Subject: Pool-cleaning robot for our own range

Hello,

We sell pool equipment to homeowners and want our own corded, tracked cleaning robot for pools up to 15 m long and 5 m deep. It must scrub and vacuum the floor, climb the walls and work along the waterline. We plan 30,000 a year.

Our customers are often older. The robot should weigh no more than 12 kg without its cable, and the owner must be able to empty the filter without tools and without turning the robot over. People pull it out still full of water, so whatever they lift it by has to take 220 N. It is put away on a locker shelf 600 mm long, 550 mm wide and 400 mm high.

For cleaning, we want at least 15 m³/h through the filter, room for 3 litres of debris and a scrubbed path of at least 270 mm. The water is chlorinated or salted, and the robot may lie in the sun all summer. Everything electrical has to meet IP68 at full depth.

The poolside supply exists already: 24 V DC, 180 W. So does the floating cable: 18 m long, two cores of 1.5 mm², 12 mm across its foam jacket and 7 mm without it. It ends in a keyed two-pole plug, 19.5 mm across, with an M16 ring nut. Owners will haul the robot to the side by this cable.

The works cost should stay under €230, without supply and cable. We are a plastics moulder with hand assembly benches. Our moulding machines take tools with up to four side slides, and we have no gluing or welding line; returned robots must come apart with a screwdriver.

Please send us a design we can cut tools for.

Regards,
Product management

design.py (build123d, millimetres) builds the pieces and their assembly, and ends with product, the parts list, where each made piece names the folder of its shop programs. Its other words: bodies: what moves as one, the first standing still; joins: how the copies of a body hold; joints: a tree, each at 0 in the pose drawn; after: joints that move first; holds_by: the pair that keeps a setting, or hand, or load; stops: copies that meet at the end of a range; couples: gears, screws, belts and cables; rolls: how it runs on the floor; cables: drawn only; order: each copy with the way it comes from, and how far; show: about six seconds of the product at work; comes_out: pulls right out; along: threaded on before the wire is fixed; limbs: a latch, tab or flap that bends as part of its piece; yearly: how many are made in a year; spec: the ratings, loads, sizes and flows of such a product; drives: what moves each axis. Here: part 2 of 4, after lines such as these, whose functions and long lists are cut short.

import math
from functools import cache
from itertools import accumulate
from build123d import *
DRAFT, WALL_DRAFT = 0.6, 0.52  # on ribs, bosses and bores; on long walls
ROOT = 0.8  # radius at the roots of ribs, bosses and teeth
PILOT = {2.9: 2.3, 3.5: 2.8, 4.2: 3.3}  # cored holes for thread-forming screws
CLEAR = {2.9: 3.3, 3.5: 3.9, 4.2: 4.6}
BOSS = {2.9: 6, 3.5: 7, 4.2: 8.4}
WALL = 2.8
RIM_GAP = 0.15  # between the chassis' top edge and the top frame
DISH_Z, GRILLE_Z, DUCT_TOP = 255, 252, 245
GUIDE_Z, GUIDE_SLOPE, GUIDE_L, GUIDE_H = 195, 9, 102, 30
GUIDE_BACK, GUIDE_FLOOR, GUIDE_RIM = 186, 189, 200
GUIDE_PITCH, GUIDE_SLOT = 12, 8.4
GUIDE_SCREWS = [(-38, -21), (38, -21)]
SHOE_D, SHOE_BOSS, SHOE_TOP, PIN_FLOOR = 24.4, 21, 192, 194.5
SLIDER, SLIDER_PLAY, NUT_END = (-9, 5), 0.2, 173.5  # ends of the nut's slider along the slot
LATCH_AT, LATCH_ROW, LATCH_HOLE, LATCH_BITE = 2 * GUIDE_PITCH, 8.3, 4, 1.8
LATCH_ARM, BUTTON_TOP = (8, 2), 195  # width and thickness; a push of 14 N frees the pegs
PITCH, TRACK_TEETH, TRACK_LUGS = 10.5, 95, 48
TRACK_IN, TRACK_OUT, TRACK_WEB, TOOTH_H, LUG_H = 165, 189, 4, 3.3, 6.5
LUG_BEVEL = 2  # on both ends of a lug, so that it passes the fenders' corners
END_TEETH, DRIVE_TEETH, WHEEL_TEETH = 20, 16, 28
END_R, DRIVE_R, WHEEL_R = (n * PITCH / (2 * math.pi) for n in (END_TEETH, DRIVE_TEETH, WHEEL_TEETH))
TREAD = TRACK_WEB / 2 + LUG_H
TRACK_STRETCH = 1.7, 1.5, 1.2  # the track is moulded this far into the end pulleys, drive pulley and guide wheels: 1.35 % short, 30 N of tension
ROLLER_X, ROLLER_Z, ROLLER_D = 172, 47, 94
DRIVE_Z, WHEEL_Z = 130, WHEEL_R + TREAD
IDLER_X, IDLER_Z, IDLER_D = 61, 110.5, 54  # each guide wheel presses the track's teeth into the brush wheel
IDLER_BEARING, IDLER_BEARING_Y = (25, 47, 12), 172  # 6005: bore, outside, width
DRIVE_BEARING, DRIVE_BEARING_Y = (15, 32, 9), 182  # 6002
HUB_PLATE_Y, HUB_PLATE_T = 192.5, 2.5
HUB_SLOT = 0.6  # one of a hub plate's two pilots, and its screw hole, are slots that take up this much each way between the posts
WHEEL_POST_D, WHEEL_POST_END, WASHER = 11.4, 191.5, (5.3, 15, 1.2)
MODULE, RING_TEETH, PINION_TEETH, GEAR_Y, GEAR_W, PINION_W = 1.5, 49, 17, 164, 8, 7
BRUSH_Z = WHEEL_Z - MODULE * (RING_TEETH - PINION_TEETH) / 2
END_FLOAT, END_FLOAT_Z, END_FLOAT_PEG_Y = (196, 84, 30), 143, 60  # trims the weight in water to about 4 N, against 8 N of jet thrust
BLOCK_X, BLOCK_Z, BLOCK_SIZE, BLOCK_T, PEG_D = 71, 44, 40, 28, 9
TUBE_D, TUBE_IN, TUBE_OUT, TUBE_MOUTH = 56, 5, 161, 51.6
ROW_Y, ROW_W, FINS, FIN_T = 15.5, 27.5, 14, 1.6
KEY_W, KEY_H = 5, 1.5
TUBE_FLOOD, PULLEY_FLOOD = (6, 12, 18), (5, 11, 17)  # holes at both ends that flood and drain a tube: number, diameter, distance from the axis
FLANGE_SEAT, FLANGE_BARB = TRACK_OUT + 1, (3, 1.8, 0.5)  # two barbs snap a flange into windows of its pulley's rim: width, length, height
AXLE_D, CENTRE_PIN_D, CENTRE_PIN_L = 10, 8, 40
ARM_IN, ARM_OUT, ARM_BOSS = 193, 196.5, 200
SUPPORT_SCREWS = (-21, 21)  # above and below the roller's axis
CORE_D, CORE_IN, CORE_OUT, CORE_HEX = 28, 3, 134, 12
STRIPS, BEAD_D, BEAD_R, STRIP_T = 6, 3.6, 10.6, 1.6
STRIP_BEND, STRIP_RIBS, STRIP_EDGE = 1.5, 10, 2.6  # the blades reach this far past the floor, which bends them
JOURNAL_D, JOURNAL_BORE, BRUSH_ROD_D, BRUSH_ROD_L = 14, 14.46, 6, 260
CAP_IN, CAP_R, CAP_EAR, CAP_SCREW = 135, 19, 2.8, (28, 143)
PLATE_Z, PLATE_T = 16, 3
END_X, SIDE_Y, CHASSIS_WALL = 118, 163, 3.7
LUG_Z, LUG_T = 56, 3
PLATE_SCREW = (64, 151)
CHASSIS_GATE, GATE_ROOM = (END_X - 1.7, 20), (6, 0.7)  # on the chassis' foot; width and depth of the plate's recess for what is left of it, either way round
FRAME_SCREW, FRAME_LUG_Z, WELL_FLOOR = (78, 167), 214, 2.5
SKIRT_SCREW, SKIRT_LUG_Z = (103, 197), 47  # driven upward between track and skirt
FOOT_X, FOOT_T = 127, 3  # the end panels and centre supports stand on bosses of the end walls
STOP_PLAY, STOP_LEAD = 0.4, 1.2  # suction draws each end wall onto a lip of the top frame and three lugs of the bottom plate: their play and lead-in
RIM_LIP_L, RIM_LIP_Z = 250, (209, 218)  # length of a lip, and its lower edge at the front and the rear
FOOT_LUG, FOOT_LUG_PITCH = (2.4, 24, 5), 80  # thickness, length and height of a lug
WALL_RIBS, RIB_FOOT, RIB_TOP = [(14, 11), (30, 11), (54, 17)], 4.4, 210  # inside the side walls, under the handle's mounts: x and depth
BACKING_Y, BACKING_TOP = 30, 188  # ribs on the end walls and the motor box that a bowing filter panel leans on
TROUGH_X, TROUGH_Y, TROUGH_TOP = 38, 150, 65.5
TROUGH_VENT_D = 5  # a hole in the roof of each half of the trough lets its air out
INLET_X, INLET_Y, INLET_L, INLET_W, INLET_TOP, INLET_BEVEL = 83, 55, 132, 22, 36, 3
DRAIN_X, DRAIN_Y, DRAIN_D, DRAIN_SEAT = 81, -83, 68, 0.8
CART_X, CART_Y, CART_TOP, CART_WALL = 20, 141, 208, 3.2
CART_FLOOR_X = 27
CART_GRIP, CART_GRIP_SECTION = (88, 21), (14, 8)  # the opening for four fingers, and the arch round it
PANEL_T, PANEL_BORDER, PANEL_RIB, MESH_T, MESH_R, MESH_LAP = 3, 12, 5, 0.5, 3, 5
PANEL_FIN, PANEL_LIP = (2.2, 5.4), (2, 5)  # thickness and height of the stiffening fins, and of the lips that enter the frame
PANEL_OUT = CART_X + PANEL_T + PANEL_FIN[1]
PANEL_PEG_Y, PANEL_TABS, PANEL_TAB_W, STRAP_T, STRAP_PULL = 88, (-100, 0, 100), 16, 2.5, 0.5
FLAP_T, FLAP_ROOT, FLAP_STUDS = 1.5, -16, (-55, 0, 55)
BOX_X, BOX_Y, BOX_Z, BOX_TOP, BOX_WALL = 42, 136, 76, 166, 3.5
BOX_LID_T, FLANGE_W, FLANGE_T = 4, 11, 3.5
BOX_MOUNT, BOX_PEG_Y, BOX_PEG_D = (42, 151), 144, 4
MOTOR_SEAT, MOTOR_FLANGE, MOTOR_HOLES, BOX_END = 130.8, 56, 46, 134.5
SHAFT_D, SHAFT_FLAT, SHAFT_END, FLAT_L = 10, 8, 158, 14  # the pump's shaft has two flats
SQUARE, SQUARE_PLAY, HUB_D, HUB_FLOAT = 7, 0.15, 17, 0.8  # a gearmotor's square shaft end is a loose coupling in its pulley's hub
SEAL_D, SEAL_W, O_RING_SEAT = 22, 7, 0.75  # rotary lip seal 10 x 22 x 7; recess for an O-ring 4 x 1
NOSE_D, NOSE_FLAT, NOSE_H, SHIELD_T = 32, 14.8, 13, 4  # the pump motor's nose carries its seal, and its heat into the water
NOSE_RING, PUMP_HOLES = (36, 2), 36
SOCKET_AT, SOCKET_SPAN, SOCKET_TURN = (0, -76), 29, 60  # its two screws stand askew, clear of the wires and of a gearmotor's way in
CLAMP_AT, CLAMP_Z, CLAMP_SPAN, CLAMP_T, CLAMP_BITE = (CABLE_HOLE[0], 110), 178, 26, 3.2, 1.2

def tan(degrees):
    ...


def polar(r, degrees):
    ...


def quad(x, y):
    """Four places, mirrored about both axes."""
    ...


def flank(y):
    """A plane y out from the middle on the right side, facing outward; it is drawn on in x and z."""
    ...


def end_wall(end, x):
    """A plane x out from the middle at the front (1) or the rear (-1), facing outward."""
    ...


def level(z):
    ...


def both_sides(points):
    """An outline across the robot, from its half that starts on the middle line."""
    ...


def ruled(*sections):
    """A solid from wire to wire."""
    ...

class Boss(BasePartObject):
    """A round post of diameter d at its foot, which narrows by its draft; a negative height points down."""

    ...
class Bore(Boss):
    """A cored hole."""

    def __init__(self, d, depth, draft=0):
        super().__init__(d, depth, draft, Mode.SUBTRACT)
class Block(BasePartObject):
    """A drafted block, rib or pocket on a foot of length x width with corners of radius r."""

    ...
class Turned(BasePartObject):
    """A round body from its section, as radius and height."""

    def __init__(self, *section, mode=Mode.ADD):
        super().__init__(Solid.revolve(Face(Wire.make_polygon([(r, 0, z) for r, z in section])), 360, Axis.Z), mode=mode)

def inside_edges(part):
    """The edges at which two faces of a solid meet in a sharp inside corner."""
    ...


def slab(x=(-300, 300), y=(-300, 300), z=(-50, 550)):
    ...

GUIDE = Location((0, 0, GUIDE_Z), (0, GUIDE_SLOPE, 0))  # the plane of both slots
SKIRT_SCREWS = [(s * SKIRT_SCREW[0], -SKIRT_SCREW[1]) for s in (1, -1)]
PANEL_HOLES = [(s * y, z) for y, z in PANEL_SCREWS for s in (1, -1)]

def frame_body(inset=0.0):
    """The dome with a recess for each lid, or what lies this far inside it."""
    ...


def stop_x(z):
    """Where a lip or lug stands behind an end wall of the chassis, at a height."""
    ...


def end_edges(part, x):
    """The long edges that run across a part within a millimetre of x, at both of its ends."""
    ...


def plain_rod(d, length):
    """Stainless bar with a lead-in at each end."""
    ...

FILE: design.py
@cache
def make_pivot_nut():
    """Slides behind a guide's floor, captive on the shoe. Its spring arm carries the latch: a button through the slot, and two pegs in the holes."""
    back, middle, length, across = GUIDE_BACK - SLIDER_PLAY, sum(SLIDER) / 2, SLIDER[1] - SLIDER[0], 2 * LATCH_ROW + 5.4
    with BuildPart() as nut:
        with Locations(level(back)):
            with Locations((middle, 0)):
                Block(length, across, -3, r=2, draft=0)
                Block(length, GUIDE_SLOT - 0.3, GUIDE_FLOOR - back, r=1.5, draft=0)
            Boss(BOSS[4.2] + 0.6, NUT_END - back)
            with Locations((LATCH_AT / 2 + 2, 0)):
                Block(LATCH_AT, LATCH_ARM[0], -LATCH_ARM[1], draft=0)
            with Locations((LATCH_AT, 0)):
                Block(GUIDE_SLOT, across, -LATCH_ARM[1] - 0.6, r=2, draft=0)
                Boss(GUIDE_SLOT - 0.7, BUTTON_TOP - back)
                with GridLocations(0, 2 * LATCH_ROW, 1, 2):
                    Boss(LATCH_HOLE - 0.3, LATCH_BITE + SLIDER_PLAY, 3)
        with Locations(level(GUIDE_FLOOR)):
            Block(2 * SLIDER[1], GUIDE_SLOT - 0.3, SHOE_TOP - GUIDE_FLOOR - 0.1, r=1.5, draft=0)
            with Locations((SLIDER[0] + 2.7, 0)):
                Block(2.2, GUIDE_SLOT - 3.6, back - GUIDE_FLOOR - 0.6, r=0.5, draft=1, mode=Mode.SUBTRACT)
        with Locations((LATCH_AT, 0, back - LATCH_ARM[1] - 0.6)):
            Bore(3.8, BUTTON_TOP - back + 0.6, DRAFT)
        with Locations(level(SHOE_TOP)):
            Bore(PILOT[4.2] + 0.2, NUT_END - SHOE_TOP, WALL_DRAFT)
    return nut.part


# ---------------------------------------------------------------- chassis

def cross(length, height):
    """Two crossed ribs that make a peg without a lump."""
    for turn in (0, 90):
        with Locations(Rot(0, 0, turn)):
            Block(length, 2.6, height)


def guide_mount():
    """A ribbed box behind the right pivot guide, which spreads the handle's pull along the wall; its middle rail backs the pivot's nut"""
    reach, top, bottom, ends = GUIDE_BACK - SIDE_Y, GUIDE_H / 2 - 2, GUIDE_SCREWS[0][1], GUIDE_L / 2 - 2.5
    with BuildPart() as mount:
        with Locations(GUIDE), Locations(flank(SIDE_Y)):
            with Locations(*GUIDE_SCREWS):
                Boss(BOSS[4.2] + 1, reach)
            with Locations((0, top), (0, bottom)):
                Block(2 * ends + 2.8, 2.8, reach - 1.5)
            with Locations(*((s * ends, (top + bottom) / 2) for s in (1, -1))):
                Block(2.8, top - bottom, reach - 1.5)
            with Locations((0, top)):
                Block(2 * ends - 10, 2.8, reach)
            Block(2 * ends, 2.8, NUT_END - 0.3 - SIDE_Y)
            with Locations((0, bottom)):
                Block(2 * END_X - 46, 2.8, reach - 9)
    return mount.part


@cache
def chassis_flank():
    """All that stands out from the right side wall but the roller arms"""
    reach = lambda y: y - SIDE_Y
    with BuildPart() as posts:
        with Locations(flank(SIDE_Y)):
            # guide wheels: shoulder, slip seat for the standing ring, and a screw boss within for the hub plate that shuts it in
            with Locations((IDLER_X, IDLER_Z), (-IDLER_X, IDLER_Z)):
                seat, shoulder = IDLER_BEARING[0] / 2, reach(IDLER_BEARING_Y)
                Turned((seat - 2.1, 0), (seat + 1.7, 0), (seat + 1.5, shoulder), (seat - 0.02, shoulder), (seat - 0.04, shoulder + 10.8), (seat - 0.5, shoulder + 11.8), (seat - 1.8, shoulder + 11.8))
                Boss(BOSS[4.2] + 0.6, reach(HUB_PLATE_Y))
            with Locations((0, WHEEL_Z)):
                Boss(WHEEL_POST_D, reach(WHEEL_POST_END))
                with Locations((0, WHEEL_POST_D / 2 + 2)):  # thrust rib, clear of the pinion below
                    Block(2.8, 6, reach(GEAR_Y + GEAR_W - 0.2))
            with Locations(*((x, SKIRT_LUG_Z + 7.3) for x, _ in SKIRT_SCREWS)):
                Block(9.6, 14.6, reach(SKIRT_SCREW[1]) + 4.4, draft=WALL_DRAFT)
            for s in (1, -1):
                with Locations((s * BLOCK_X, BLOCK_Z)):
                    cross(PEG_D, BLOCK_T - 6)
                with Locations((s * BLOCK_X, BLOCK_Z - BLOCK_SIZE / 2 - 1.5)):
                    Block(BLOCK_SIZE + 6, 2.8, reach(TRACK_OUT))
        add(guide_mount())
        # lugs for the top frame
        with Locations(*(Plane((s * FRAME_SCREW[0], -SIDE_Y, FRAME_LUG_Z - 7), x_dir=(1, 0, 0), z_dir=(0, -1, 0)) for s in (1, -1))):
            Block(9, 14, reach(FRAME_SCREW[1]) + 4.2)
    return posts.part


@cache
def roller_arm():
    """A box that reaches out through the loop of the track, and the ribbed arm on it that carries a roller's outer end"""
    span, tall, floor = ROLLER_X - END_X, 44, SIDE_Y - 2.4
    with BuildPart() as arm:
        with Locations(flank(floor)), Locations((END_X + 5, ROLLER_Z)):
            Block(20, tall + 1, ARM_OUT - floor, r=2)
        with BuildSketch(flank(ARM_IN - 0.4)):
            with Locations((END_X + 12, ROLLER_Z)):
                Rectangle(2, tall - 4)
            with Locations((ROLLER_X, ROLLER_Z)):
                Circle(14)
            make_hull()
        extrude(amount=ARM_OUT - ARM_IN + 0.4, taper=DRAFT)
        with Locations(flank(ARM_OUT)):
            with Locations((ROLLER_X, ROLLER_Z)):
                Boss(AXLE_D + 7, ARM_BOSS - ARM_OUT, 2)
            with Locations(*((END_X + span / 2 + 5, ROLLER_Z + s * 11) for s in (1, -1))):
                Block(span - 17, 2.4, 2.8)
            with Locations((END_X + 5, ROLLER_Z)):
                Block(14.5, tall - 4.4, SIDE_Y - ARM_OUT, r=1.4, mode=Mode.SUBTRACT)
        # the faces toward the roller are drafted toward the arm's tip
        with BuildSketch(level(ROLLER_Z - tall)):
            Polygon((END_X, -floor), (END_X + 15.2, -floor - 0.2), (END_X + 17, 0.4 - ARM_IN), (ROLLER_X + 15, -0.2 - ARM_IN), (ROLLER_X + 15, 0), (END_X, 0), align=None)
        extrude(amount=2 * tall, mode=Mode.SUBTRACT)
        fillet(inside_edges(arm.part).filter_by(Axis.Z).sort_by(SortBy.LENGTH)[-1], (ARM_OUT - ARM_IN) / 2)
        fillet(inside_edges(arm.part).filter_by(Plane.XZ), ROOT)
    return arm.part


END_SCREWS = PANEL_HOLES + [(0, ROLLER_Z + z) for z in SUPPORT_SCREWS]


def chassis_walls():
    """The four walls, and within them lugs for the bottom plate, bosses and pegs for the motor unit, guides and keys for the cartridges, and ribs."""
    foot, inner_x, inner_y = PLATE_Z + PLATE_T, END_X - CHASSIS_WALL, SIDE_Y - CHASSIS_WALL

    def walls(height):
        Block(2 * END_X, 2 * SIDE_Y, height, draft=0)
        Block(2 * inner_x, 2 * inner_y, height, r=1, draft=-WALL_DRAFT, mode=Mode.SUBTRACT)

    with BuildPart() as box:
        with Locations(level(LUG_Z)):
            walls(DISH_Z - LUG_Z)
            with Locations(*quad(PLATE_SCREW[0], PLATE_SCREW[1] + 2.5)):
                Block(12, 16, LUG_T, r=2, draft=0)
            with Locations(*quad(BOX_MOUNT[0], BOX_MOUNT[1] + 6.5)):
                Block(2.8, 8, BOX_Z - BOX_LID_T - LUG_Z)
            with Locations(*(p for s in (1, -1) for p in quad(INLET_X + s * 2.9, (CART_Y + 0.3 + inner_y + 2) / 2))):
                Block(2.8, inner_y - CART_Y + 1.7, 60, draft=WALL_DRAFT)
            for x, depth in WALL_RIBS:
                with Locations(*quad(x, inner_y - depth / 2 + 1.5)):
                    Block(RIB_FOOT, depth + 3, RIB_TOP - LUG_Z, draft=WALL_DRAFT)
            with Locations(*quad((INLET_X + PANEL_OUT + 0.5 + END_X) / 2, BACKING_Y)):
                Block(END_X - INLET_X - PANEL_OUT - 0.5, CHASSIS_WALL, BACKING_TOP - LUG_Z, draft=WALL_DRAFT)
        # a backing rib's short top edge at the wall stays sharp
        fillet(inside_edges(box.part).filter_by(lambda edge: abs(edge.center().Y) > CART_Y or edge.length > CHASSIS_WALL), ROOT)
        with Locations(level(LUG_Z)):
            walls(foot - LUG_Z)
            with Locations(*quad(*BOX_MOUNT)):
                Boss(BOSS[4.2] + 0.6, BOX_Z - BOX_LID_T - LUG_Z)
            with Locations(*quad(BOX_MOUNT[0], BOX_PEG_Y + 1.5)):
                Block(BOX_PEG_D + 0.6, BOX_PEG_D + 3.6, BOX_Z - BOX_LID_T - LUG_Z, r=2)
            with Locations(*((s * INLET_X, s * (CART_Y + 1 + inner_y + 2) / 2) for s in (1, -1))):
                Block(5, inner_y - CART_Y + 1, LUG_T, draft=0)
        with Locations(level(BOX_Z - BOX_LID_T)), Locations(*quad(BOX_MOUNT[0], BOX_PEG_Y)):
            Turned((0, 0), (BOX_PEG_D / 2, 0), (BOX_PEG_D / 2 - 0.07, BOX_LID_T + FLANGE_T - 0.8), (BOX_PEG_D / 2 - 0.6, BOX_LID_T + FLANGE_T), (0, BOX_LID_T + FLANGE_T))
    return box.part


@cache
def make_chassis():
    """Four walls that close the pump's room from the bottom plate up to the top frame"""
    def on_outside(edge):
        x, y, _ = edge @ 0.5
        return abs(max(abs(x) - END_X, abs(y) - SIDE_Y)) < 0.01

    with BuildPart() as chassis:
        add(chassis_walls())
        # its top edge follows the top frame closely, up into the band, so that the pump draws through the inlets
        add(frame_body(WALL + RIM_GAP), mode=Mode.INTERSECT)
        # the end walls' inner edges are rounded, top and bottom, to clear the roots of the lips and lugs
        for z in (max(RIM_LIP_Z), PLATE_Z + PLATE_T):
            fillet(end_edges(chassis.part, stop_x(z) + STOP_PLAY).filter_by(lambda edge: abs((edge @ 0.5).Z - z) < 20), ROOT)
        arms = [roller_arm(), roller_arm().mirror(Plane.YZ)]
        add([solid for right in (chassis_flank(), *arms) for solid in (right, right.mirror(Plane.XZ))])
        with Locations(end_wall(1, END_X), end_wall(-1, END_X)):
            with Locations(*END_SCREWS):
                Boss(BOSS[4.2] + 0.4, FOOT_X - END_X)
            with GridLocations(2 * END_FLOAT_PEG_Y, 0, 2, 1), Locations((0, END_FLOAT_Z)):
                Boss(PEG_D, END_FLOAT[2] - 8)
                Bore(PEG_D - 4, END_FLOAT[2] - 8, -DRAFT)
        fillet(inside_edges(chassis.part).filter_by(on_outside), ROOT)
        with Locations(level(LUG_Z - 1)):
            with Locations(*quad(*PLATE_SCREW)):
                Bore(CLEAR[4.2], 5)
            with Locations(*quad(*BOX_MOUNT)):
                Bore(PILOT[4.2], 20)
        with Locations(level(FRAME_LUG_Z)), Locations(*quad(*FRAME_SCREW)):
            Bore(PILOT[4.2], -12)
            Bore(14 + 2 * RIM_GAP, 40, -1)
        for holes in (flank_holes(), post_cores()):
            add([holes, holes.mirror(Plane.XZ)], mode=Mode.SUBTRACT)
        add([end_holes(1), end_holes(-1)], mode=Mode.SUBTRACT)
    return chassis.part


def end_holes(end):
    """Pilot holes in an end wall, for its panel and its centre support."""
    with BuildPart() as holes:
        with Locations(end_wall(end, FOOT_X)), Locations(*END_SCREWS):
            Boss(PILOT[4.2] + 0.1, END_X - FOOT_X - 5, WALL_DRAFT)
    return holes.part


def post_cores():
    """The right cover's two posts are hollowed from below, and each ends in a pilot hole."""
    length = SKIRT_SCREW[1] - SIDE_Y - 4.6
    with BuildPart() as cored:
        with Locations(level(SKIRT_LUG_Z - 1)), Locations(*SKIRT_SCREWS):
            Boss(PILOT[4.2] + 0.1, 12.8, WALL_DRAFT)
            with Locations((0, length / 2 + 4.4)):
                Block(4.4, length, 12.6, r=1)
    return cored.part


@cache
def flank_holes():
    """Openings and screw holes in the right side wall."""
    with BuildPart() as steel:
        with Locations(flank(SIDE_Y - 5)):
            with Locations((0, DRIVE_Z)):
                Boss(HUB_D + 1.5, 6, -1)
            with Locations((0, BRUSH_Z)):
                Boss(JOURNAL_D + 9, 6, -1)
            with Locations((0, BRUSH_Z - 10)):
                Block(2 * CAP_R + 2, 20, 6, draft=-1)
        for y, places in ((HUB_PLATE_Y, [(IDLER_X, IDLER_Z), (-IDLER_X, IDLER_Z)]), (WHEEL_POST_END, [(0, WHEEL_Z)])):
            with Locations(flank(y)), Locations(*places):
                Boss(PILOT[4.2], SIDE_Y - y, 0)
        with Locations(GUIDE), Locations(flank(GUIDE_BACK)), Locations(*GUIDE_SCREWS):
            Boss(PILOT[4.2], SIDE_Y - GUIDE_BACK, 0)
        with Locations(flank(ARM_IN - 1)), Locations((ROLLER_X, ROLLER_Z), (-ROLLER_X, ROLLER_Z)):
            Boss(AXLE_D - 0.05, 10, 0)
    return steel.part


def plate_hollow(grow=0.0):
    """The brush's trough in the underside, with a shelf and a half bearing at each end."""
    with BuildPart() as trough:
        with Locations(level(PLATE_Z - 1)):
            Block(2 * (TROUGH_X + grow), 2 * (CAP_IN + grow), TROUGH_TOP + grow - PLATE_Z + 1, draft=1.5)
            fillet(trough.edges().group_by(Axis.Z)[-1], PLATE_T / 2 + grow)
            Block(2 * (TROUGH_X + grow), 2 * (TROUGH_Y + grow), BRUSH_Z + grow - PLATE_Z + 1, draft=1.5)
            Block(2 * (CAP_R + 1.6 + grow), 2 * SIDE_Y + 40, BRUSH_Z + grow - PLATE_Z + 1, draft=3.5)
        with Locations((0, 0, BRUSH_Z)):
            Cylinder(JOURNAL_BORE / 2 + grow, 2 * SIDE_Y + 36, rotation=(90, 0, 0))
    return trough.part


def drain_holes():
    """Four windows round each drain disc's stud."""
    with BuildSketch(level(PLATE_Z)) as windows:
        with Locations((DRAIN_X, DRAIN_Y), (-DRAIN_X, -DRAIN_Y)):
            Circle(DRAIN_D / 2 - 6)
            Circle(8, mode=Mode.SUBTRACT)
            for turn in (45, 135):
                Rectangle(DRAIN_D, 5, rotation=turn, mode=Mode.SUBTRACT)
            Circle(2.5)
    return windows.sketch


def foot_lugs():
    """Three lugs behind the foot of each end wall; the middle one backs a centre support"""
    top = PLATE_Z + PLATE_T
    with BuildPart() as lugs:
        with Locations(level(top)), GridLocations(2 * stop_x(top) - FOOT_LUG[0], FOOT_LUG_PITCH, 2, 3):
            Block(*FOOT_LUG)
        chamfer(lugs.edges().filter_by(Axis.Y).group_by(Axis.Z)[-1].filter_by(lambda edge: abs(edge.center().X) > stop_x(top) - 1), STOP_LEAD)
    return lugs.part


@cache
def make_bottom_plate():
    """Cream floor with the brush's trough, two inlet chimneys and two drains on opposite diagonals."""
    top, wall = PLATE_Z + PLATE_T, 2.6
    inlets, drains = [(INLET_X, INLET_Y), (-INLET_X, -INLET_Y)], [(DRAIN_X, DRAIN_Y), (-DRAIN_X, -DRAIN_Y)]
    with BuildPart() as plate:
        with Locations(level(PLATE_Z)):
            Block(2 * END_X, 2 * SIDE_Y, PLATE_T, r=2, draft=0)
        with BuildPart():
            add(plate_hollow(wall))
            with Locations(level(PLATE_Z)):
                Block(2 * END_X, 2 * (SIDE_Y - CHASSIS_WALL - 0.4), 60, mode=Mode.INTERSECT)
        with Locations(level(top)):
            with Locations(*inlets):
                Block(INLET_W + 2 * wall + 0.4, INLET_L + 2 * wall + 0.4, INLET_TOP - top, r=3)
            # posts for the chassis, and a rib under each cartridge's free end
            with Locations(*quad(*PLATE_SCREW)):
                Boss(BOSS[4.2] + 0.8, LUG_Z - top)
            with Locations((INLET_X, -CART_Y + 8), (-INLET_X, CART_Y - 8)):
                Block(2 * CART_X, 2.2, INLET_TOP - top)
        with Locations(level(BRUSH_Z + wall)), Locations(*quad(*CAP_SCREW)):
            Boss(BOSS[3.5], 12)
        add(plate_hollow(), mode=Mode.SUBTRACT)
        # a rib across the middle of the trough
        with BuildPart():
            with Locations(level(TROUGH_TOP + 1)):
                Block(2 * TROUGH_X + 1, 2.6, BRUSH_Z - TROUGH_TOP)
            with Locations((0, 0, BRUSH_Z)):
                Cylinder(CORE_D / 2 + 2, 6, rotation=(90, 0, 0), mode=Mode.SUBTRACT)
            add(plate_hollow(wall / 2), mode=Mode.INTERSECT)
        add(foot_lugs())
        fillet(inside_edges(plate.part), ROOT)
        with BuildPart(mode=Mode.SUBTRACT):
            with Locations(level(PLATE_Z)):
                with Locations(*inlets):
                    Block(INLET_W + 0.4, INLET_L + 0.4, INLET_TOP - PLATE_Z, r=1)
                    Block(INLET_W + 2 * INLET_BEVEL, INLET_L + 2 * INLET_BEVEL, INLET_BEVEL, r=INLET_BEVEL + 0.6, draft=45)
                with Locations(*drains):
                    Boss(DRAIN_D + 4, DRAIN_SEAT, 60)
            with Locations(level(top)), Locations(*((s * CHASSIS_GATE[0], s * CHASSIS_GATE[1]) for s in (1, -1))):
                Boss(GATE_ROOM[0], -GATE_ROOM[1], 30)
            extrude(drain_holes(), amount=PLATE_T)
            with Locations(level(TROUGH_TOP)), GridLocations(0, CAP_IN, 1, 2):
                Boss(TROUGH_VENT_D, wall, -DRAFT)
            with Locations(level(LUG_Z)), Locations(*quad(*PLATE_SCREW)):
                Boss(PILOT[4.2], top - LUG_Z + 1, 0)
            with Locations(level(BRUSH_Z)), Locations(*quad(*CAP_SCREW)):
                Boss(PILOT[3.5], 12.5, 0)
    return plate.part


def stud(d, grip):
    """Section of a rubber stud that is pulled through a hole of diameter d; its barb bears grip above the foot."""
    return (d / 2, 0), (d / 2, grip), (d / 2 + 0.7, grip), (d / 2 + 0.7, grip + 0.6), (d / 2 - 1, grip + 4), (0, grip + 4)


@cache
def make_drain_disc():
    """Rubber valve under a drain: suction holds it shut, and the weight of water bends it open."""
    with BuildPart() as disc:
        Turned((0, -1.6), (DRAIN_D / 2 - 1, -1.4), (DRAIN_D / 2, -1), (DRAIN_D / 2, 0), *stud(5, PLATE_T - DRAIN_SEAT))
        with Locations(level(-1.6)):
            Bore(2.4, 3)
            with PolarLocations(10, 2, 45):
                Bore(5, 0.5, 30)
    return disc.part


# ---------------------------------------------------------------- track drive

# What the track runs round, counterclockwise from the bottom: x, z and pitch radius, negative where it bends backward
IDLER_R = IDLER_D / 2 + TREAD - TRACK_STRETCH[2]
END_LOOP, DRIVE_LOOP = (ROLLER_X - TRACK_STRETCH[0], ROLLER_Z, END_R), (0, DRIVE_Z - TRACK_STRETCH[1], DRIVE_R)
TRACK_ROUND = [(0, WHEEL_Z, WHEEL_R), END_LOOP, (IDLER_X, IDLER_Z, -IDLER_R), DRIVE_LOOP, (-IDLER_X, IDLER_Z, -IDLER_R), (-END_LOOP[0], *END_LOOP[1:])]
TRACK_HEADINGS = [math.degrees(math.atan2(b[1] - a[1], b[0] - a[0]) - math.asin((b[2] - a[2]) / math.dist(a[:2], b[:2]))) for a, b in zip(TRACK_ROUND, TRACK_ROUND[1:] + TRACK_ROUND[:1])]


def track_line(out=0.0):
    """The track's pitch line, or a line this far outside it, as arcs and straights in running order."""
    def on(wheel, heading):
        return Vector(wheel[0], wheel[1]) + Vector(*polar(wheel[2] + out, heading - 90))
    edges = []
    for k, wheel in enumerate(TRACK_ROUND):
        enter, leave, hand = TRACK_HEADINGS[k - 1], TRACK_HEADINGS[k], math.copysign(1, wheel[2])
        middle = enter + hand * ((leave - enter) * hand % 360) / 2
        edges += [Edge.make_three_point_arc(on(wheel, enter), on(wheel, middle), on(wheel, leave)), Edge.make_line(on(wheel, leave), on(TRACK_ROUND[(k + 1) % len(TRACK_ROUND)], leave))]
    return edges


@cache
def along_track(count):
    """Evenly spaced places on the pitch line, x along the track and y inward."""
    edges = track_line()
    ends, places = list(accumulate(e.length for e in edges)), []
    for k in range(count):
        s = (edges[0].length / 2 + k * ends[-1] / count) % ends[-1]
        edge, end = next((e, end) for e, end in zip(edges, ends) if s <= end)
        share = 1 - (end - s) / edge.length
        places.append(Location(edge @ share, (0, 0, math.degrees(math.atan2((edge % share).Y, (edge % share).X)))))
    return places


def tooth_turn(x, z, r):
    """How far the pulley in a loop of the track is turned so that its grooves take the teeth."""
    seated = [p.position - Vector(x, z) for p in along_track(TRACK_TEETH) if abs((p.position - Vector(x, z)).length - r) < 0.01]
    tooth = seated[len(seated) // 2]
    return math.degrees(math.atan2(tooth.Y, tooth.X))


@cache
def make_track():
    """Endless soft track with teeth inside and tread lugs outside, held taut by its own stretch. It is moulded as it lies and not as a round loop"""
    half = TRACK_WEB / 2
    with BuildPart(mode=Mode.PRIVATE) as lug:
        with BuildSketch(level(TRACK_IN)):
            Polygon((-1.7, -TREAD), (1.7, -TREAD), (3.3, 0.6 - half), (-3.3, 0.6 - half), align=None)
        extrude(amount=TRACK_OUT - TRACK_IN, dir=(0, 0, 1))
        chamfer(lug.edges().filter_by(Axis.X).group_by(Axis.Y)[0], LUG_BEVEL)
    with BuildPart() as track:
        with BuildSketch(level(TRACK_IN)):
            add(Face(Wire(track_line(half)), [Wire(track_line(-half))]))
            with Locations(*along_track(TRACK_TEETH)):
                Polygon((-2.6, half - 0.6), (2.6, half - 0.6), (1.5, half + TOOTH_H), (-1.5, half + TOOTH_H), align=None)
        extrude(amount=TRACK_OUT - TRACK_IN, dir=(0, 0, 1))
        with Locations(*along_track(TRACK_LUGS)):
            add(lug.part)
    return track.part


def toothed_rim(teeth, start, end):
    """A drum with grooves for the track's teeth; it narrows by its draft from start to end."""
    def outline(z, less):
        tip = teeth * PITCH / (2 * math.pi) - TRACK_WEB / 2 - less
        root, step, edges = tip - TOOTH_H - 0.4, 360 / teeth, []
        mouth, floor = math.degrees(3 / (tip + less)) + math.degrees(less / tip), math.degrees((1.9 + less) / root)
        for k in range(teeth):
            a, b, c, d, e, f = (Vector(*polar(r, k * step + turn), z) for r, turn in ((tip, -mouth), (root, -floor), (root, floor), (tip, mouth), (tip, step / 2), (tip, step - mouth)))
            groove = Wire.make_polygon([a, b, c, d], close=False)
            edges += [*groove.fillet_2d(ROOT, [v for v in groove.vertices() if Vector(v) in (b, c)]).edges(), Edge.make_three_point_arc(d, e, f)]
        return Wire(edges)
    return ruled(outline(start, 0), outline(end, abs(end - start) * tan(DRAFT)))


def root_radius(pitch_radius):
    return pitch_radius - TRACK_WEB / 2 - TOOTH_H - 0.4


def gear_outline(teeth, root, tip, thinner):
    """Involute teeth of 20 degrees, one of them on +x."""
    pitch = MODULE * teeth / 2
    base = pitch * math.cos(math.radians(20))
    roll = lambda r: (lambda a: math.degrees(math.tan(a) - a))(math.acos(min(base / r, 1)))
    half = lambda r: 90 / teeth - math.degrees(thinner / 2 / pitch) + roll(pitch) - roll(r)
    start, edges = max(root, base), []
    for k in range(teeth):
        at = lambda r, side, k=k: Vector(*polar(r, 360 * k / teeth + side * half(r)))
        for side in (-1, 1):
            edges.append(Edge.make_three_point_arc(at(start, side), at((start + tip) / 2, side), at(tip, side)))
            if root < base:
                edges.append(Edge.make_line(at(root, side), at(start, side)))
        edges += [Edge.make_line(at(tip, -1), at(tip, 1)), Edge.make_line(at(root, 1), at(root, -1, k + 1))]
    return Face(Wire(edges))


def flat_shaft(d, across):
    """Section of a shaft with two flats."""
    with BuildSketch() as section:
        Circle(d / 2)
        Rectangle(across, d + 1, mode=Mode.INTERSECT)
    return section.sketch


@cache
def make_drive_pulley():
    """Its hub reaches through the side wall and floats on the motor's square; crush ribs in its rim hold the outboard bearing"""
    hub, rim, seat, web, end = SHAFT_END - FLAT_L, root_radius(DRIVE_R) - 2.4, DRIVE_BEARING[1] / 2, TRACK_IN + 2.5, TRACK_OUT + 2.8
    floor, socket = SHAFT_END + HUB_FLOAT, SQUARE + 2 * SQUARE_PLAY
    with BuildPart() as pulley:
        add(toothed_rim(DRIVE_TEETH, TRACK_OUT + 0.8, TRACK_IN - 0.5))
        Turned((0, TRACK_OUT + 0.8), (DRIVE_R + 3, TRACK_OUT + 0.8), (DRIVE_R + 3, end), (0, end))
        Turned((0, hub), (HUB_D / 2 - 0.7, hub), (HUB_D / 2 - 0.2, hub + 0.5), (HUB_D / 2 + 0.1, web), (0, web))
        Turned((0, floor + 2.5), (SHAFT_D / 2 + 0.2, floor + 2.5), (SHAFT_D / 2 + 0.4, web), (rim - 0.3, web), (rim, end), (0, end), mode=Mode.SUBTRACT)
        with BuildPart():
            with Locations(level(web)), PolarLocations(rim - 2, 8):
                Block(5.4, 2.4, end - web - 0.5)
            Turned((0, DRIVE_BEARING_Y), (seat - 0.09, DRIVE_BEARING_Y), (seat, end - 1.2), (seat + 0.6, end), (0, end), mode=Mode.SUBTRACT)
        with Locations(level(hub)):
            Block(socket + 0.14, socket + 0.14, floor - hub, r=0.6, draft=WALL_DRAFT, mode=Mode.SUBTRACT)
            Bore(SHAFT_D + 1.4, 1.2, 45)
    return pulley.part


@cache
def make_guide_wheel():
    """Plain ring on a wet ball bearing"""
    r, seat, start, end = IDLER_D / 2, IDLER_BEARING[1] / 2 - 0.05, IDLER_BEARING_Y, IDLER_BEARING_Y + IDLER_BEARING[2]
    with BuildPart() as wheel:
        Turned((seat + 0.7, TRACK_IN - 0.5), (r - 0.1, TRACK_IN - 0.5), (r, start), (r - 0.2, TRACK_OUT + 1), (seat + 0.8, TRACK_OUT + 1),
               (seat + 0.5, start), (seat - 1.8, start), (seat - 1.8, start - 2), (seat + 0.5, start - 2))
        with BuildPart():  # ribs that grip the bearing
            with Locations(level(start)), PolarLocations(seat + 0.5, 12):
                Block(2, 2.4, end - start)
            Turned((0, start), (seat - 0.06, start), (seat + 0.05, end - 1), (seat + 0.8, end), (0, end), mode=Mode.SUBTRACT)
    return wheel.part


@cache
def make_brush_wheel():
    """Spoked wheel that the track turns at three places: under each guide wheel, and on the floor. The ring gear in its back drives the middle brush"""
    pitch, web, end, rim = MODULE * RING_TEETH / 2, GEAR_Y + GEAR_W, WHEEL_POST_END - 0.4, root_radius(WHEEL_R) - 2.2
    bore = lambda y: WHEEL_POST_D / 2 + 0.15 - (y - SIDE_Y) * tan(DRAFT)
    with BuildPart() as wheel:
        add(toothed_rim(WHEEL_TEETH, GEAR_Y, TRACK_OUT + 0.5))
        Turned((0, web + 2.6), (rim - 0.2, web + 2.6), (rim, end), (0, end), mode=Mode.SUBTRACT)
        with Locations(level(web + 2.6)):
            Boss(WHEEL_POST_D + 5.4, end - web - 2.6)
            with PolarLocations((rim + 8) / 2, 10):
                Block(rim - 6.5, 2, 12)
        fillet(inside_edges(wheel.part), ROOT)
        extrude(level(GEAR_Y) * gear_outline(RING_TEETH, pitch - 0.75 * MODULE, pitch + 1.25 * MODULE, -0.2), amount=web - GEAR_Y, dir=(0, 0, 1), mode=Mode.SUBTRACT)
        Turned((0, web), (bore(web), web), (bore(end), end), (0, end), mode=Mode.SUBTRACT)
    return wheel.part

@cache
def make_hub_plate():
    """Clear three-lobed plate that is piloted on the guide posts by a hole and a slot, ties them together and carries the drive pulley's bearing"""
    idlers, spigot = [(IDLER_X, IDLER_Z), (-IDLER_X, IDLER_Z)], DRIVE_BEARING[0] / 2 - 0.01
    shoulder, tip = DRIVE_BEARING_Y + DRIVE_BEARING[2], BOSS[4.2] / 2 + 0.3 - (HUB_PLATE_Y - SIDE_Y) * tan(DRAFT)
    pilot = [(CLEAR[4.2] / 2, HUB_PLATE_T), (CLEAR[4.2] / 2, 0), (tip + 0.04, 0), (tip + 0.08, -2.4), (tip + 0.6, -3)]
    with BuildPart() as plate:
        with BuildSketch(level(HUB_PLATE_Y)) as lobes:
            with Locations((0, DRIVE_Z)):
                Circle(DRIVE_R + 5)
            with Locations(*idlers):
                Circle(IDLER_D / 2 + 1)
            with Locations((0, IDLER_Z)):
                Rectangle(2 * IDLER_X, 36)
            fillet(lobes.vertices().filter_by(lambda v: 10 < abs(v.X) < IDLER_X - 10), 4)
        extrude(amount=HUB_PLATE_T)
        with Locations((0, DRIVE_Z)):
            Turned((spigot - 2.3, DRIVE_BEARING_Y), (spigot - 0.5, DRIVE_BEARING_Y), (spigot - 0.08, DRIVE_BEARING_Y + 0.8), (spigot, shoulder), (spigot + 1.5, shoulder), (spigot + 1.5, HUB_PLATE_Y), (spigot - 2.3, HUB_PLATE_Y))
            with Locations(level(HUB_PLATE_Y + HUB_PLATE_T)):
                Bore(2 * spigot - 4.2, -14, DRAFT)
        with Locations(level(HUB_PLATE_Y)), Locations(*idlers):
            Boss(IDLER_BEARING[0] + 3.6, IDLER_BEARING_Y + IDLER_BEARING[2] - HUB_PLATE_Y)
            Bore(IDLER_BEARING[0] - 1.2, -9, -DRAFT)
            Boss(2 * (tip + HUB_SLOT + 2), -3, 2)
        fillet(inside_edges(plate.part).filter_by_position(Axis.Z, HUB_PLATE_Y - 0.1, HUB_PLATE_Y + 0.1), ROOT)
        with Locations(level(HUB_PLATE_Y)):
            with Locations(idlers[0], (-IDLER_X - HUB_SLOT, IDLER_Z), (-IDLER_X + HUB_SLOT, IDLER_Z)):
                Turned((0, HUB_PLATE_T), *pilot, (0, -3), mode=Mode.SUBTRACT)
        with BuildSketch(Plane((-IDLER_X, IDLER_Z, HUB_PLATE_Y), x_dir=(0, 1, 0), z_dir=(1, 0, 0))):
            Polygon(*both_sides([(0, HUB_PLATE_T), *pilot])[::-1], align=None)
        extrude(amount=HUB_SLOT, both=True, mode=Mode.SUBTRACT)
    return plate.part


@cache
def make_foam_block():
    """Bead-foam float inside the loop of a track"""
    with BuildPart() as block:
        Block(BLOCK_SIZE, BLOCK_SIZE, BLOCK_T, r=3, draft=1.5)
        Bore(PEG_D - 1, BLOCK_T - 5, 1.5)
        with Locations(level(BLOCK_T)):
            Bore(20, -1, 20)
    return block.part


@cache
def make_end_float():
    """Bead-foam float on two pegs of an end wall"""
    with BuildPart() as block:
        Block(*END_FLOAT, r=6, draft=1.5)
        with GridLocations(2 * END_FLOAT_PEG_Y, 0, 2, 1):
            Bore(PEG_D - 1, END_FLOAT[2], 1.5)
    return block.part


# ---------------------------------------------------------------- rollers

def barb_windows():
    """Windows in two grooves of an end pulley, for its flange's barbs."""
    wide, long, _ = FLANGE_BARB
    with BuildPart() as windows:
        with Locations(level(FLANGE_SEAT - 1.95)), PolarLocations(END_R + 10, 2, 90):
            Block(2 * (END_R - root_radius(END_R) + 13), wide + 0.4, -long - 0.4, draft=0)
    return windows.part


@cache
def make_end_pulley():
    """Takes the track, and turns a roller tube by two keys on its spigot; water and air pass between its spokes."""
    web, rim, collar, spigot, end = TUBE_OUT + 0.2, root_radius(END_R) - 2.3, END_R, TUBE_MOUTH / 2, ARM_IN - 0.7
    with BuildPart() as pulley:
        add(toothed_rim(END_TEETH, web + 2.6, FLANGE_SEAT))
        Turned((0, web + 2.6), (rim - 0.3, web + 2.6), (rim, end), (0, end), mode=Mode.SUBTRACT)
        Turned((0, web), (spigot - 2.3, web), (spigot - 2.1, web - 14), (spigot - 0.6, web - 14), (spigot - 0.1, web - 13), (spigot + 0.04, web),
               (collar - 2.4, web), (collar - 2.2, web - 7.5), (collar - 0.2, web - 7.5), (collar, web + 2.6), (0, web + 2.6))
        with Locations(level(web + 2.6)):
            with Locations(Rot(0, 0, 45)):
                Boss(AXLE_D + 6, end - web - 2.6)
            with PolarLocations((rim + 7) / 2, PULLEY_FLOOD[0], 180 / END_TEETH):
                Block(rim - 6, 2.1, 22)
        fillet(inside_edges(pulley.part), 0.6)
        add(barb_windows(), mode=Mode.SUBTRACT)
        with Locations(level(web)), PolarLocations(TUBE_D / 2 - 1.4, 2, 90):
            Block(3.6, KEY_W - 1.4, -7)
        with Locations(level(end)):
            Bore(AXLE_D + 0.4, web + 2.6 - end, DRAFT)
        with Locations(level(web)), PolarLocations(PULLEY_FLOOD[2], PULLEY_FLOOD[0], 180 / END_TEETH + 180 / PULLEY_FLOOD[0]):
            Bore(PULLEY_FLOOD[1], 2.6)
    return pulley.part


@cache
def make_pulley_flange():
    """Ring that keeps the track on an end pulley; it snaps into the rim."""
    face, seat, (wide, long, high) = FLANGE_SEAT, root_radius(END_R) - 2.4, FLANGE_BARB
    with BuildPart() as flange:
        with BuildSketch(Plane.YZ):
            Polygon((seat - 1, face - 2), (seat - 1, face - 2 - long), (seat - 0.5, face - 2 - long), (seat + high, face - 2.4), (seat + high, face - 2), align=None)
            mirror(about=Plane.YZ)
        extrude(amount=wide / 2, both=True)
        Turned((seat - 2, face - 3.8), (seat - 0.5, face - 3.8), (seat - 0.04, face - 3), (seat, face), (END_R - 1.5, face), (END_R + 1, face + 0.6), (END_R + 1, face + 2), (seat - 2.1, face + 2))
    return flange.part


@cache
def make_roller_tube():
    """Carries the fin rings and the climbing ring on two keys; its pierced inner end runs on the centre pin."""
    r, flange, bottom = TUBE_D / 2, END_R - 1.5, TUBE_IN + 4
    with BuildPart() as tube:
        Turned((CENTRE_PIN_D / 2 + 0.29, TUBE_IN - 1.8), (8, TUBE_IN - 1.8), (8, TUBE_IN + 1), (r - 1, TUBE_IN + 1), (flange, TUBE_IN + 1), (flange, TUBE_IN + 2.8), (r + 1, TUBE_IN + 3),
               (r + 1, ROW_Y - 2.4), (flange, ROW_Y - 2.2), (flange, ROW_Y - 0.2), (r, ROW_Y), (r, TUBE_OUT - 0.6), (r - 0.6, TUBE_OUT), (TUBE_MOUTH / 2, TUBE_OUT),
               (TUBE_MOUTH / 2 - (TUBE_OUT - bottom) * tan(WALL_DRAFT), bottom), (7.2, bottom), (7, CENTRE_PIN_L / 2 + 1), (CENTRE_PIN_D / 2 + 0.12, CENTRE_PIN_L / 2 + 1))
        with Locations(level(ROW_Y - 1)), PolarLocations(r + KEY_H / 2 - 0.5, 2):
            Block(KEY_H + 1, KEY_W, 5 * ROW_W, draft=0)
        with Locations(level(TUBE_OUT)), PolarLocations(r - 1, 2, 90):
            Block(8, KEY_W - 1.2, -7.4, mode=Mode.SUBTRACT)
        with Locations(level(bottom)), PolarLocations(TUBE_FLOOD[2], TUBE_FLOOD[0]):
            Bore(TUBE_FLOOD[1], TUBE_IN + 1 - bottom, 1)
    return tube.part


@cache
def make_fin_ring():
    """One row of a roller's soft scrubbing fins; a sleeve is four such rings, not a wrapped mat"""
    r, base, middle = TUBE_D / 2, TUBE_D / 2 + 3, ROW_W / 2
    with BuildPart() as ring:
        with BuildSketch():
            Circle(base)
        extrude(amount=ROW_W)
        with BuildSketch(level(0.6)):
            with PolarLocations((base - 1 + ROLLER_D / 2) / 2, FINS):
                Rectangle(ROLLER_D / 2 - base + 0.98, FIN_T)
        extrude(amount=ROW_W - 1.2)
        with BuildSketch(level(middle - 0.6)):
            with PolarLocations(0, FINS):
                Polygon((base - 1, -5), (base + 11, 0), (base - 1, 5), align=None)
        extrude(amount=1.2)
        with BuildSketch():
            Circle(r - 0.6)  # stretched over the tube
            Rectangle(TUBE_D + 2 * KEY_H, KEY_W)
        extrude(amount=ROW_W, mode=Mode.SUBTRACT)
    return ring.part


@cache
def make_climbing_ring():
    """White PVA foam that grips smooth walls; it is stretched over the tube."""
    with BuildPart() as ring:
        with BuildSketch():
            Circle(ROLLER_D / 2)
            Circle(TUBE_D / 2 - 0.5, mode=Mode.SUBTRACT)
        extrude(amount=ROW_W)
    return ring.part


@cache
def make_axle_pin():
    """Pushed through an arm into an end pulley; the side cover keeps it in"""
    r = AXLE_D / 2
    with BuildPart() as pin:
        Turned((r - 2.3, TRACK_IN + 6), (r - 0.7, TRACK_IN + 6), (r - 0.24, TRACK_IN + 7), (r, ARM_IN), (r + 0.04, ARM_BOSS), (r + 4.5, ARM_BOSS), (r + 4.5, ARM_BOSS + 2.4), (r - 2, ARM_BOSS + 2.4))
    return pin.part


@cache
def make_centre_support():
    """Black bracket between the halves of a roller, about the roller's axis; a driver passes between them to its screws."""
    foot = FOOT_X - ROLLER_X
    with BuildPart() as support:
        with BuildSketch():
            Circle(9)
            with Locations((foot + 1, 0)):
                Rectangle(2, 2 * SUPPORT_SCREWS[1] - 11)
            make_hull()
        extrude(amount=1.6, both=True)
        Cylinder(7.5, 2 * (TUBE_IN - 2))
        with Locations(Plane.YZ.offset(foot)):
            Block(2 * SUPPORT_SCREWS[1] + 10, 10, FOOT_T, r=4.9, draft=0)
            with Locations(*((z, 0) for z in SUPPORT_SCREWS)):
                Bore(CLEAR[4.2], FOOT_T)
        Hole(CENTRE_PIN_D / 2 - 0.03)
    return support.part


# ---------------------------------------------------------------- middle brush

def core_outline():
    """Corners of the brush core's section: a ring with a keyhole slot for each strip."""
    points = []
    for k in range(STRIPS):
        neck, mouth = math.degrees(math.asin((STRIP_T / 2) / (BEAD_D / 2))), math.degrees(math.asin(STRIP_T / CORE_D))
        slot = [polar(CORE_D / 2, -mouth)] + [(BEAD_R + x, y) for x, y in (polar(BEAD_D / 2, -neck - j * (360 - 2 * neck) / 10) for j in range(11))]
        land = [polar(CORE_D / 2, mouth + j * (360 / STRIPS - 2 * mouth) / 6) for j in range(6)]
        points += [Vector(*p).rotate(Axis.Z, k * 360 / STRIPS) for p in slot + land]
    return [(round(p.X, 3), round(p.Y, 3)) for p in points]


@cache
def make_brush_core():
    """Extruded half of the middle brush, with a hexagonal bore; the brush is split so that each track turns one half."""
    with BuildPart() as core:
        with BuildSketch(level(CORE_IN)):
            Circle(CORE_D / 2)
            RegularPolygon(CORE_HEX / 2, 6, major_radius=False, rotation=30, mode=Mode.SUBTRACT)
            with PolarLocations(BEAD_R, STRIPS):
                Circle(BEAD_D / 2, mode=Mode.SUBTRACT)
                Rectangle(5, STRIP_T, align=(Align.MIN, Align.CENTER), mode=Mode.SUBTRACT)
        extrude(amount=CORE_OUT - CORE_IN)
    return core.part


@cache
def make_brush_strip():
    """Soft ladder of ribs under a round edge, with a bead that slides into the core."""
    length, edge = CORE_OUT - CORE_IN - 2, BRUSH_Z + STRIP_BEND - STRIP_EDGE / 2
    middle, pitch = ((CORE_D / 2 + edge) / 2, CORE_IN + 1 + length / 2), length / STRIP_RIBS
    with BuildPart() as strip:
        with BuildSketch(level(CORE_IN + 1)):
            with Locations((BEAD_R, 0)):
                Circle(BEAD_D / 2 + 0.04)
                Rectangle(edge - BEAD_R, STRIP_T - 0.1, align=(Align.MIN, Align.CENTER))
            with Locations((edge, 0)):
                Circle(STRIP_EDGE / 2)
        extrude(amount=length)
        with BuildSketch(Plane.XZ):
            with Locations(middle), GridLocations(0, pitch, 1, STRIP_RIBS):
                Rectangle(edge - CORE_D / 2 - 4, 2.4)
        extrude(amount=1.9, both=True)
        with BuildSketch(Plane.XZ):
            with Locations((middle[0] + 1, middle[1])), GridLocations(0, pitch, 1, STRIP_RIBS - 1):
                RectangleRounded(edge - CORE_D / 2 - 8, pitch - 7, 1)
        extrude(amount=1, both=True, mode=Mode.SUBTRACT)
    return strip.part


def hex_plug(start, end):
    """A plug for the core's bore, tight at its root."""
    def section(z, across):
        return Wire.make_polygon([(*polar(across / math.sqrt(3), 30 + 60 * k), z) for k in range(6)])
    return ruled(section(start, CORE_HEX + 0.08), section(end, CORE_HEX + 0.08 - 2 * abs(end - start) * tan(DRAFT)))


@cache
def make_brush_pinion():
    """Pinion, journal and plug of one half of the middle brush"""
    pitch, end = MODULE * PINION_TEETH / 2, GEAR_Y + PINION_W
    with BuildPart() as pinion:
        extrude(level(GEAR_Y) * gear_outline(PINION_TEETH, pitch - 1.25 * MODULE, pitch + MODULE, 0.1), amount=PINION_W, dir=(0, 0, 1))
        with Locations(level(GEAR_Y)):
            Boss(JOURNAL_D + 0.2, CORE_OUT - GEAR_Y, WALL_DRAFT)
        add(hex_plug(CORE_OUT, CORE_OUT - 18))
        Turned((0, CORE_OUT - 1), (4.1, CORE_OUT - 1), (4.4, GEAR_Y + 2.6), (8.4, GEAR_Y + 2.6), (8.5, end), (0, end), mode=Mode.SUBTRACT)
        with Locations(level(CORE_OUT - 18)):
            Bore(BRUSH_ROD_D + 0.5, BRUSH_ROD_L / 2 + 0.25 - CORE_OUT + 18, WALL_DRAFT)
    return pinion.part


@cache
def make_brush_collar():
    """Closes the inner end of a half of the middle brush, and rides on its axle."""
    with BuildPart() as collar:
        Turned((0, 0.2), (CORE_D / 2, 0.2), (CORE_D / 2, CORE_IN), (0, CORE_IN))
        add(hex_plug(CORE_IN, CORE_IN + 12))
        with Locations(level(CORE_IN + 12)):
            Bore(BRUSH_ROD_D + 0.5, -CORE_IN - 12, WALL_DRAFT)
    return collar.part


def make_brush_axle():
    """Floats in both halves of the middle brush and keeps them in line"""
    return plain_rod(BRUSH_ROD_D, BRUSH_ROD_L)


@cache
def make_brush_cap():
    """White half bearing under each end of the middle brush, about the brush's axis; y runs outward."""
    start, end, wall = CAP_IN + 0.5, SIDE_Y - 0.5, 2.4
    with BuildPart() as cap:
        with Locations((0, (start + end) / 2, 0)):
            Cylinder(CAP_R, end - start, rotation=(90, 0, 0))
            Block(2 * CAP_R + 2, end - start, -CAP_R - 1, draft=1, mode=Mode.INTERSECT)
            with BuildPart(mode=Mode.SUBTRACT):
                with Locations((0, (start + end) / 2, 0)):
                    Cylinder(CAP_R - wall, end - start, rotation=(90, 0, 0))
                    Block(2 * CAP_R, end - start - 6, -CAP_R, draft=1, mode=Mode.INTERSECT)
        fillet(inside_edges(cap.part), wall / 2)
        with BuildSketch():
            with Locations(*((s * (CAP_SCREW[0] - 2.5), CAP_SCREW[1]) for s in (1, -1))):
                SlotOverall(17, 12)
            with Locations(*((s * CAP_SCREW[0], CAP_SCREW[1]) for s in (1, -1))):
                Circle(CLEAR[3.5] / 2, mode=Mode.SUBTRACT)
        extrude(amount=-CAP_EAR)
        fillet(inside_edges(cap.part), ROOT)
        Cylinder(JOURNAL_BORE / 2, 2 * SIDE_Y, rotation=(90, 0, 0), mode=Mode.SUBTRACT)
    return cap.part


# ---------------------------------------------------------------- filter cartridges

CART_FLOOR = INLET_TOP + CART_WALL
CART_BAR = CART_TOP - 13  # underside of the top bar's channel


def cartridge_room():
    """The inside of a cartridge; it widens both ways from the middle."""
    def outline(x):
        more = abs(x) * tan(DRAFT)
        y, low, high = CART_Y - CART_WALL + more, CART_FLOOR - more, CART_TOP - CART_WALL + more
        return Plane.YZ.offset(x) * Wire.make_polygon([(-y, low), (y, low), (y, high), (-y, high)])
    return ruled(outline(-30), outline(0), outline(30))


def floor_holes():
    """The inlet, the holes for the flap's studs and the slots for the panels' tabs."""
    with BuildPart() as holes:
        with BuildSketch(level(INLET_TOP)):
            with Locations((0, INLET_Y)):
                RectangleRounded(INLET_W, INLET_L, 1)
            with Locations(*((FLAP_ROOT, INLET_Y + y) for y in FLAP_STUDS)):
                Circle(1.75)
            with Locations(*((s * (CART_X + PANEL_T / 2), y) for s in (1, -1) for y in PANEL_TABS)):
                Rectangle(PANEL_T + 0.2, PANEL_TAB_W + 0.4)
        extrude(amount=CART_WALL, taper=DRAFT)
    return holes.part


@cache
def make_cartridge():
    """Cream frame between two filter panels. Its floor opens onto an inlet chimney; its top bar has a channel at each end and an arched grip between them."""
    (opening, rise), (wide, deep) = CART_GRIP, CART_GRIP_SECTION
    start = opening / 2 + deep + 3
    channels, channel = [s * (start + CART_Y - 13) / 2 for s in (1, -1)], CART_Y - 13 - start
    with BuildPart() as frame:
        with Locations(level(INLET_TOP)):
            Block(2 * CART_FLOOR_X, 2 * CART_Y, CART_WALL, draft=0)
            Block(2 * CART_X, 2 * CART_Y, CART_TOP - INLET_TOP, draft=0)
        with BuildSketch(level(INLET_TOP)):
            Polygon(*((x, s * (CART_Y - abs(x) * tan(DRAFT))) for s in (1, -1) for x in (s * 30, 0, -s * 30)), align=None)
        extrude(amount=CART_TOP, dir=(0, 0, 1), mode=Mode.INTERSECT)
        with BuildSketch(Plane.XZ):
            Polygon((-30, 0), (30, 0), *((x, CART_TOP - abs(x) * tan(DRAFT)) for x in (30, 0, -30)), align=None)
        extrude(amount=CART_Y + 1, both=True, mode=Mode.INTERSECT)
        add(cartridge_room(), mode=Mode.SUBTRACT)
        for way in (1, -1):
            with Locations(*(Plane((0, y, CART_TOP - 7), x_dir=(0, 1, 0), z_dir=(way, 0, 0)) for y in channels)):
                Block(channel, 12, 11.5)
        with Locations(*((0, y, CART_TOP) for y in channels)):
            Block(18, channel - 5, -10.4, r=3, mode=Mode.SUBTRACT)
        with BuildPart():  # the grip is an I in section
            for way in (1, -1):
                with Locations(Plane((0, 0, CART_TOP), x_dir=(0, 1, 0), z_dir=(way, 0, 0))):
                    Block(opening + 2 * deep, 2 * (rise + deep), wide / 2, r=10 + deep)
                    Block(opening, 2 * rise, wide / 2, r=10, draft=-DRAFT, mode=Mode.SUBTRACT)
                    with BuildPart(mode=Mode.SUBTRACT):
                        with Locations(Plane((way * 1.3, 0, CART_TOP), x_dir=(0, 1, 0), z_dir=(way, 0, 0))):
                            Block(opening + 2 * deep - 5, 2 * (rise + deep) - 5, wide, r=7.5 + deep, draft=-DRAFT)
                            Block(opening + 5, 2 * rise + 5, wide, r=12.5, mode=Mode.SUBTRACT)
            add(slab(z=(0, CART_TOP - 1)), mode=Mode.SUBTRACT)
        # a guide rib on each end; put in the wrong way round, the long one lands on the chassis' key and the lid stays open
        with BuildSketch(Plane.YZ):
            for s, foot in ((1, LUG_Z + LUG_T + 1), (-1, INLET_TOP + 1)):
                with Locations((s * CART_Y, foot)):
                    RectangleRounded(14, LUG_Z + 66 - foot, 3, align=(Align.CENTER, Align.MIN))
            Rectangle(2 * CART_Y - 2, 2 * CART_TOP, mode=Mode.SUBTRACT)
        extrude(amount=1.3, both=True)
        with Locations(*((0, s * PANEL_PEG_Y, CART_BAR + 2) for s in (1, -1))):
            Boss(BOSS[3.5], CART_TOP - CART_BAR - 2)
        with Locations(*((0, s * PANEL_PEG_Y, CART_TOP) for s in (1, -1))):
            Bore(PILOT[3.5], -10.5)
        add(floor_holes(), mode=Mode.SUBTRACT)
    return frame.part


PANEL_H = CART_TOP - CART_FLOOR
PANEL_MIDDLE = (0, CART_FLOOR + PANEL_H / 2)
PANEL_WINDOW = (2 * CART_Y - 2 * PANEL_BORDER, PANEL_H - 2 * PANEL_BORDER)
MESH = Pos(*PANEL_MIDDLE)


@cache
def make_filter_panel():
    """Black frame with radial ribs, finned against the suction. Three tabs stand in the cartridge's floor, lips enter its ends and its top, and two pegs take the straps."""
    inner = PANEL_WINDOW
    rim = [side + PANEL_BORDER for side in inner]
    ribs = [(math.hypot(x, y), math.degrees(math.atan2(y, x))) for x, y in ((rim[0], 0), (0, rim[1]), rim, (rim[0], -rim[1]))]
    with BuildPart() as panel:
        with BuildSketch():
            with Locations(PANEL_MIDDLE):
                Rectangle(2 * CART_Y - 1, PANEL_H)
                Rectangle(*inner, mode=Mode.SUBTRACT)
                for length, turn in ribs:
                    Rectangle(length, PANEL_RIB, rotation=turn)
            with Locations(*((y, CART_FLOOR) for y in PANEL_TABS)):
                Rectangle(PANEL_TAB_W, 2 * CART_WALL + 2)
            with Locations(*((s * PANEL_PEG_Y, CART_TOP) for s in (1, -1))):
                RectangleRounded(7, 13, 2)
        extrude(amount=PANEL_T)
        with BuildPart():
            with Locations((*PANEL_MIDDLE, PANEL_T)):
                Block(rim[0] + PANEL_FIN[0], rim[1] + PANEL_FIN[0], PANEL_FIN[1], r=3, draft=1)
                Block(rim[0] - PANEL_FIN[0], rim[1] - PANEL_FIN[0], PANEL_FIN[1], draft=-1, mode=Mode.SUBTRACT)
                for length, turn in ribs:
                    with Locations(Rot(0, 0, turn)):
                        Block(length - 1.8, *PANEL_FIN, draft=1)
        with Locations(*((s * (CART_Y - CART_WALL - 1.4), CART_FLOOR + PANEL_H / 2 - 3.6) for s in (1, -1))):
            Block(PANEL_LIP[0], PANEL_H - 10.8, -PANEL_LIP[1], draft=1)
        with Locations((0, CART_TOP - CART_WALL - 1.4)):
            Block(2 * (CART_Y - CART_WALL - 0.4), PANEL_LIP[0], -PANEL_LIP[1], draft=1)
        fillet(inside_edges(panel.part).filter_by(Plane.XY), ROOT)
        add(MESH * make_filter_mesh(), mode=Mode.SUBTRACT)
    return panel.part


@cache
def make_filter_mesh():
    """Polyester mesh; a panel is moulded onto it, and takes it flush into its border and ribs."""
    with BuildPart() as mesh:
        with BuildSketch():
            RectangleRounded(*(side + 2 * MESH_LAP for side in PANEL_WINDOW), MESH_R)
        extrude(amount=MESH_T)
    return mesh.part


@cache
def make_panel_strap():
    """Soft white strap across the top bar; its eyes are drawn over the pegs of both panels by the tabs at its ends."""
    pegs = [(s * (CART_X + PANEL_T / 2 - STRAP_PULL), 0) for s in (1, -1)]
    with BuildPart() as strap:
        with BuildSketch():
            SlotOverall(2 * CART_FLOOR_X + 1, 14)
            Ellipse(12, 10)
            with Locations(*pegs):
                RectangleRounded(PANEL_T, 7.4, 0.5, mode=Mode.SUBTRACT)
            Circle(CLEAR[3.5] / 2, mode=Mode.SUBTRACT)
        extrude(amount=STRAP_T)
        with Locations(*((s * (CART_FLOOR_X - 1.4), 0, STRAP_T) for s in (1, -1))):
            Block(1.8, 6, 7, r=0.6, draft=1)
    return strap.part


@cache
def make_inlet_flap():
    """Rubber flap over a cartridge's inlet, held along one edge by three studs"""
    with BuildPart() as flap:
        with BuildSketch():
            with Locations((-2, 0)):
                RectangleRounded(INLET_W + 13, INLET_L + 10, 3)
        extrude(amount=FLAP_T)
        with Locations(*(Location((FLAP_ROOT, y), (180, 0, 0)) for y in FLAP_STUDS)):
            Turned((0, 0), *stud(3.5, CART_WALL))
    return flap.part


# ---------------------------------------------------------------- motor unit

def box_flange(peg_play):
    with BuildSketch() as flange:
        RectangleRounded(2 * (BOX_X + FLANGE_W), 2 * (BOX_Y + FLANGE_W), 10)
        with Locations(*quad(BOX_MOUNT[0], BOX_MOUNT[1] - 4)):
            RectangleRounded(13, 20, 6)
        with Locations(*quad(*BOX_MOUNT)):
            Circle(CLEAR[4.2] / 2, mode=Mode.SUBTRACT)
        with Locations(*quad(BOX_MOUNT[0], BOX_PEG_Y)):  # the chassis' pegs set the shafts in line with the pulleys
            SlotOverall(BOX_PEG_D + 1, BOX_PEG_D + peg_play, rotation=90, mode=Mode.SUBTRACT)
    return flange.sketch


def motor_screws():
    return quad(MOTOR_HOLES / 2, MOTOR_HOLES / 2)


def pump_screws():
    return quad(PUMP_HOLES / 2, PUMP_HOLES / 2)


def sealed_hole(depth):
    """A screw's hole under a recess for its O-ring, and the spot face for its collar."""
    Turned((0, -depth), (2.15, -depth), (2.15, -O_RING_SEAT), (3.25, -O_RING_SEAT), (3.25, 0), (5.3, 0), (5.5, 3), (0, 3), mode=Mode.SUBTRACT)


def seal_seat(floor, hole, depth):
    """The seat of a lip seal, with its lead-in, and the hole under it."""
    r = SEAL_D / 2 - 0.05
    Turned((0, floor - depth), (hole / 2, floor - depth), (hole / 2, floor), (r, floor), (r, floor + SEAL_W), (r + 0.5, floor + SEAL_W + 0.8), (0, floor + SEAL_W + 0.8), mode=Mode.SUBTRACT)


def nose_section(play=0.0):
    """The pump motor's nose, with the flat that keeps it from turning."""
    with BuildSketch() as section:
        Circle(NOSE_D / 2 + play)
        split(bisect_by=Plane.YZ.offset(NOSE_FLAT + play), keep=Keep.BOTTOM)
    return section.sketch


END_WALLS = [Plane((0, 0, DRIVE_Z), x_dir=(s, 0, 0), z_dir=(0, -s, 0)) for s in (1, -1)]
CLAMP_SCREWS = [(CLAMP_AT[0] + s * CLAMP_SPAN / 2, CLAMP_AT[1]) for s in (1, -1)]
SOCKET_SCREWS = [(SOCKET_AT[0] + x, SOCKET_AT[1] + y) for x, y in (polar(s * SOCKET_SPAN / 2, SOCKET_TURN) for s in (1, -1))]
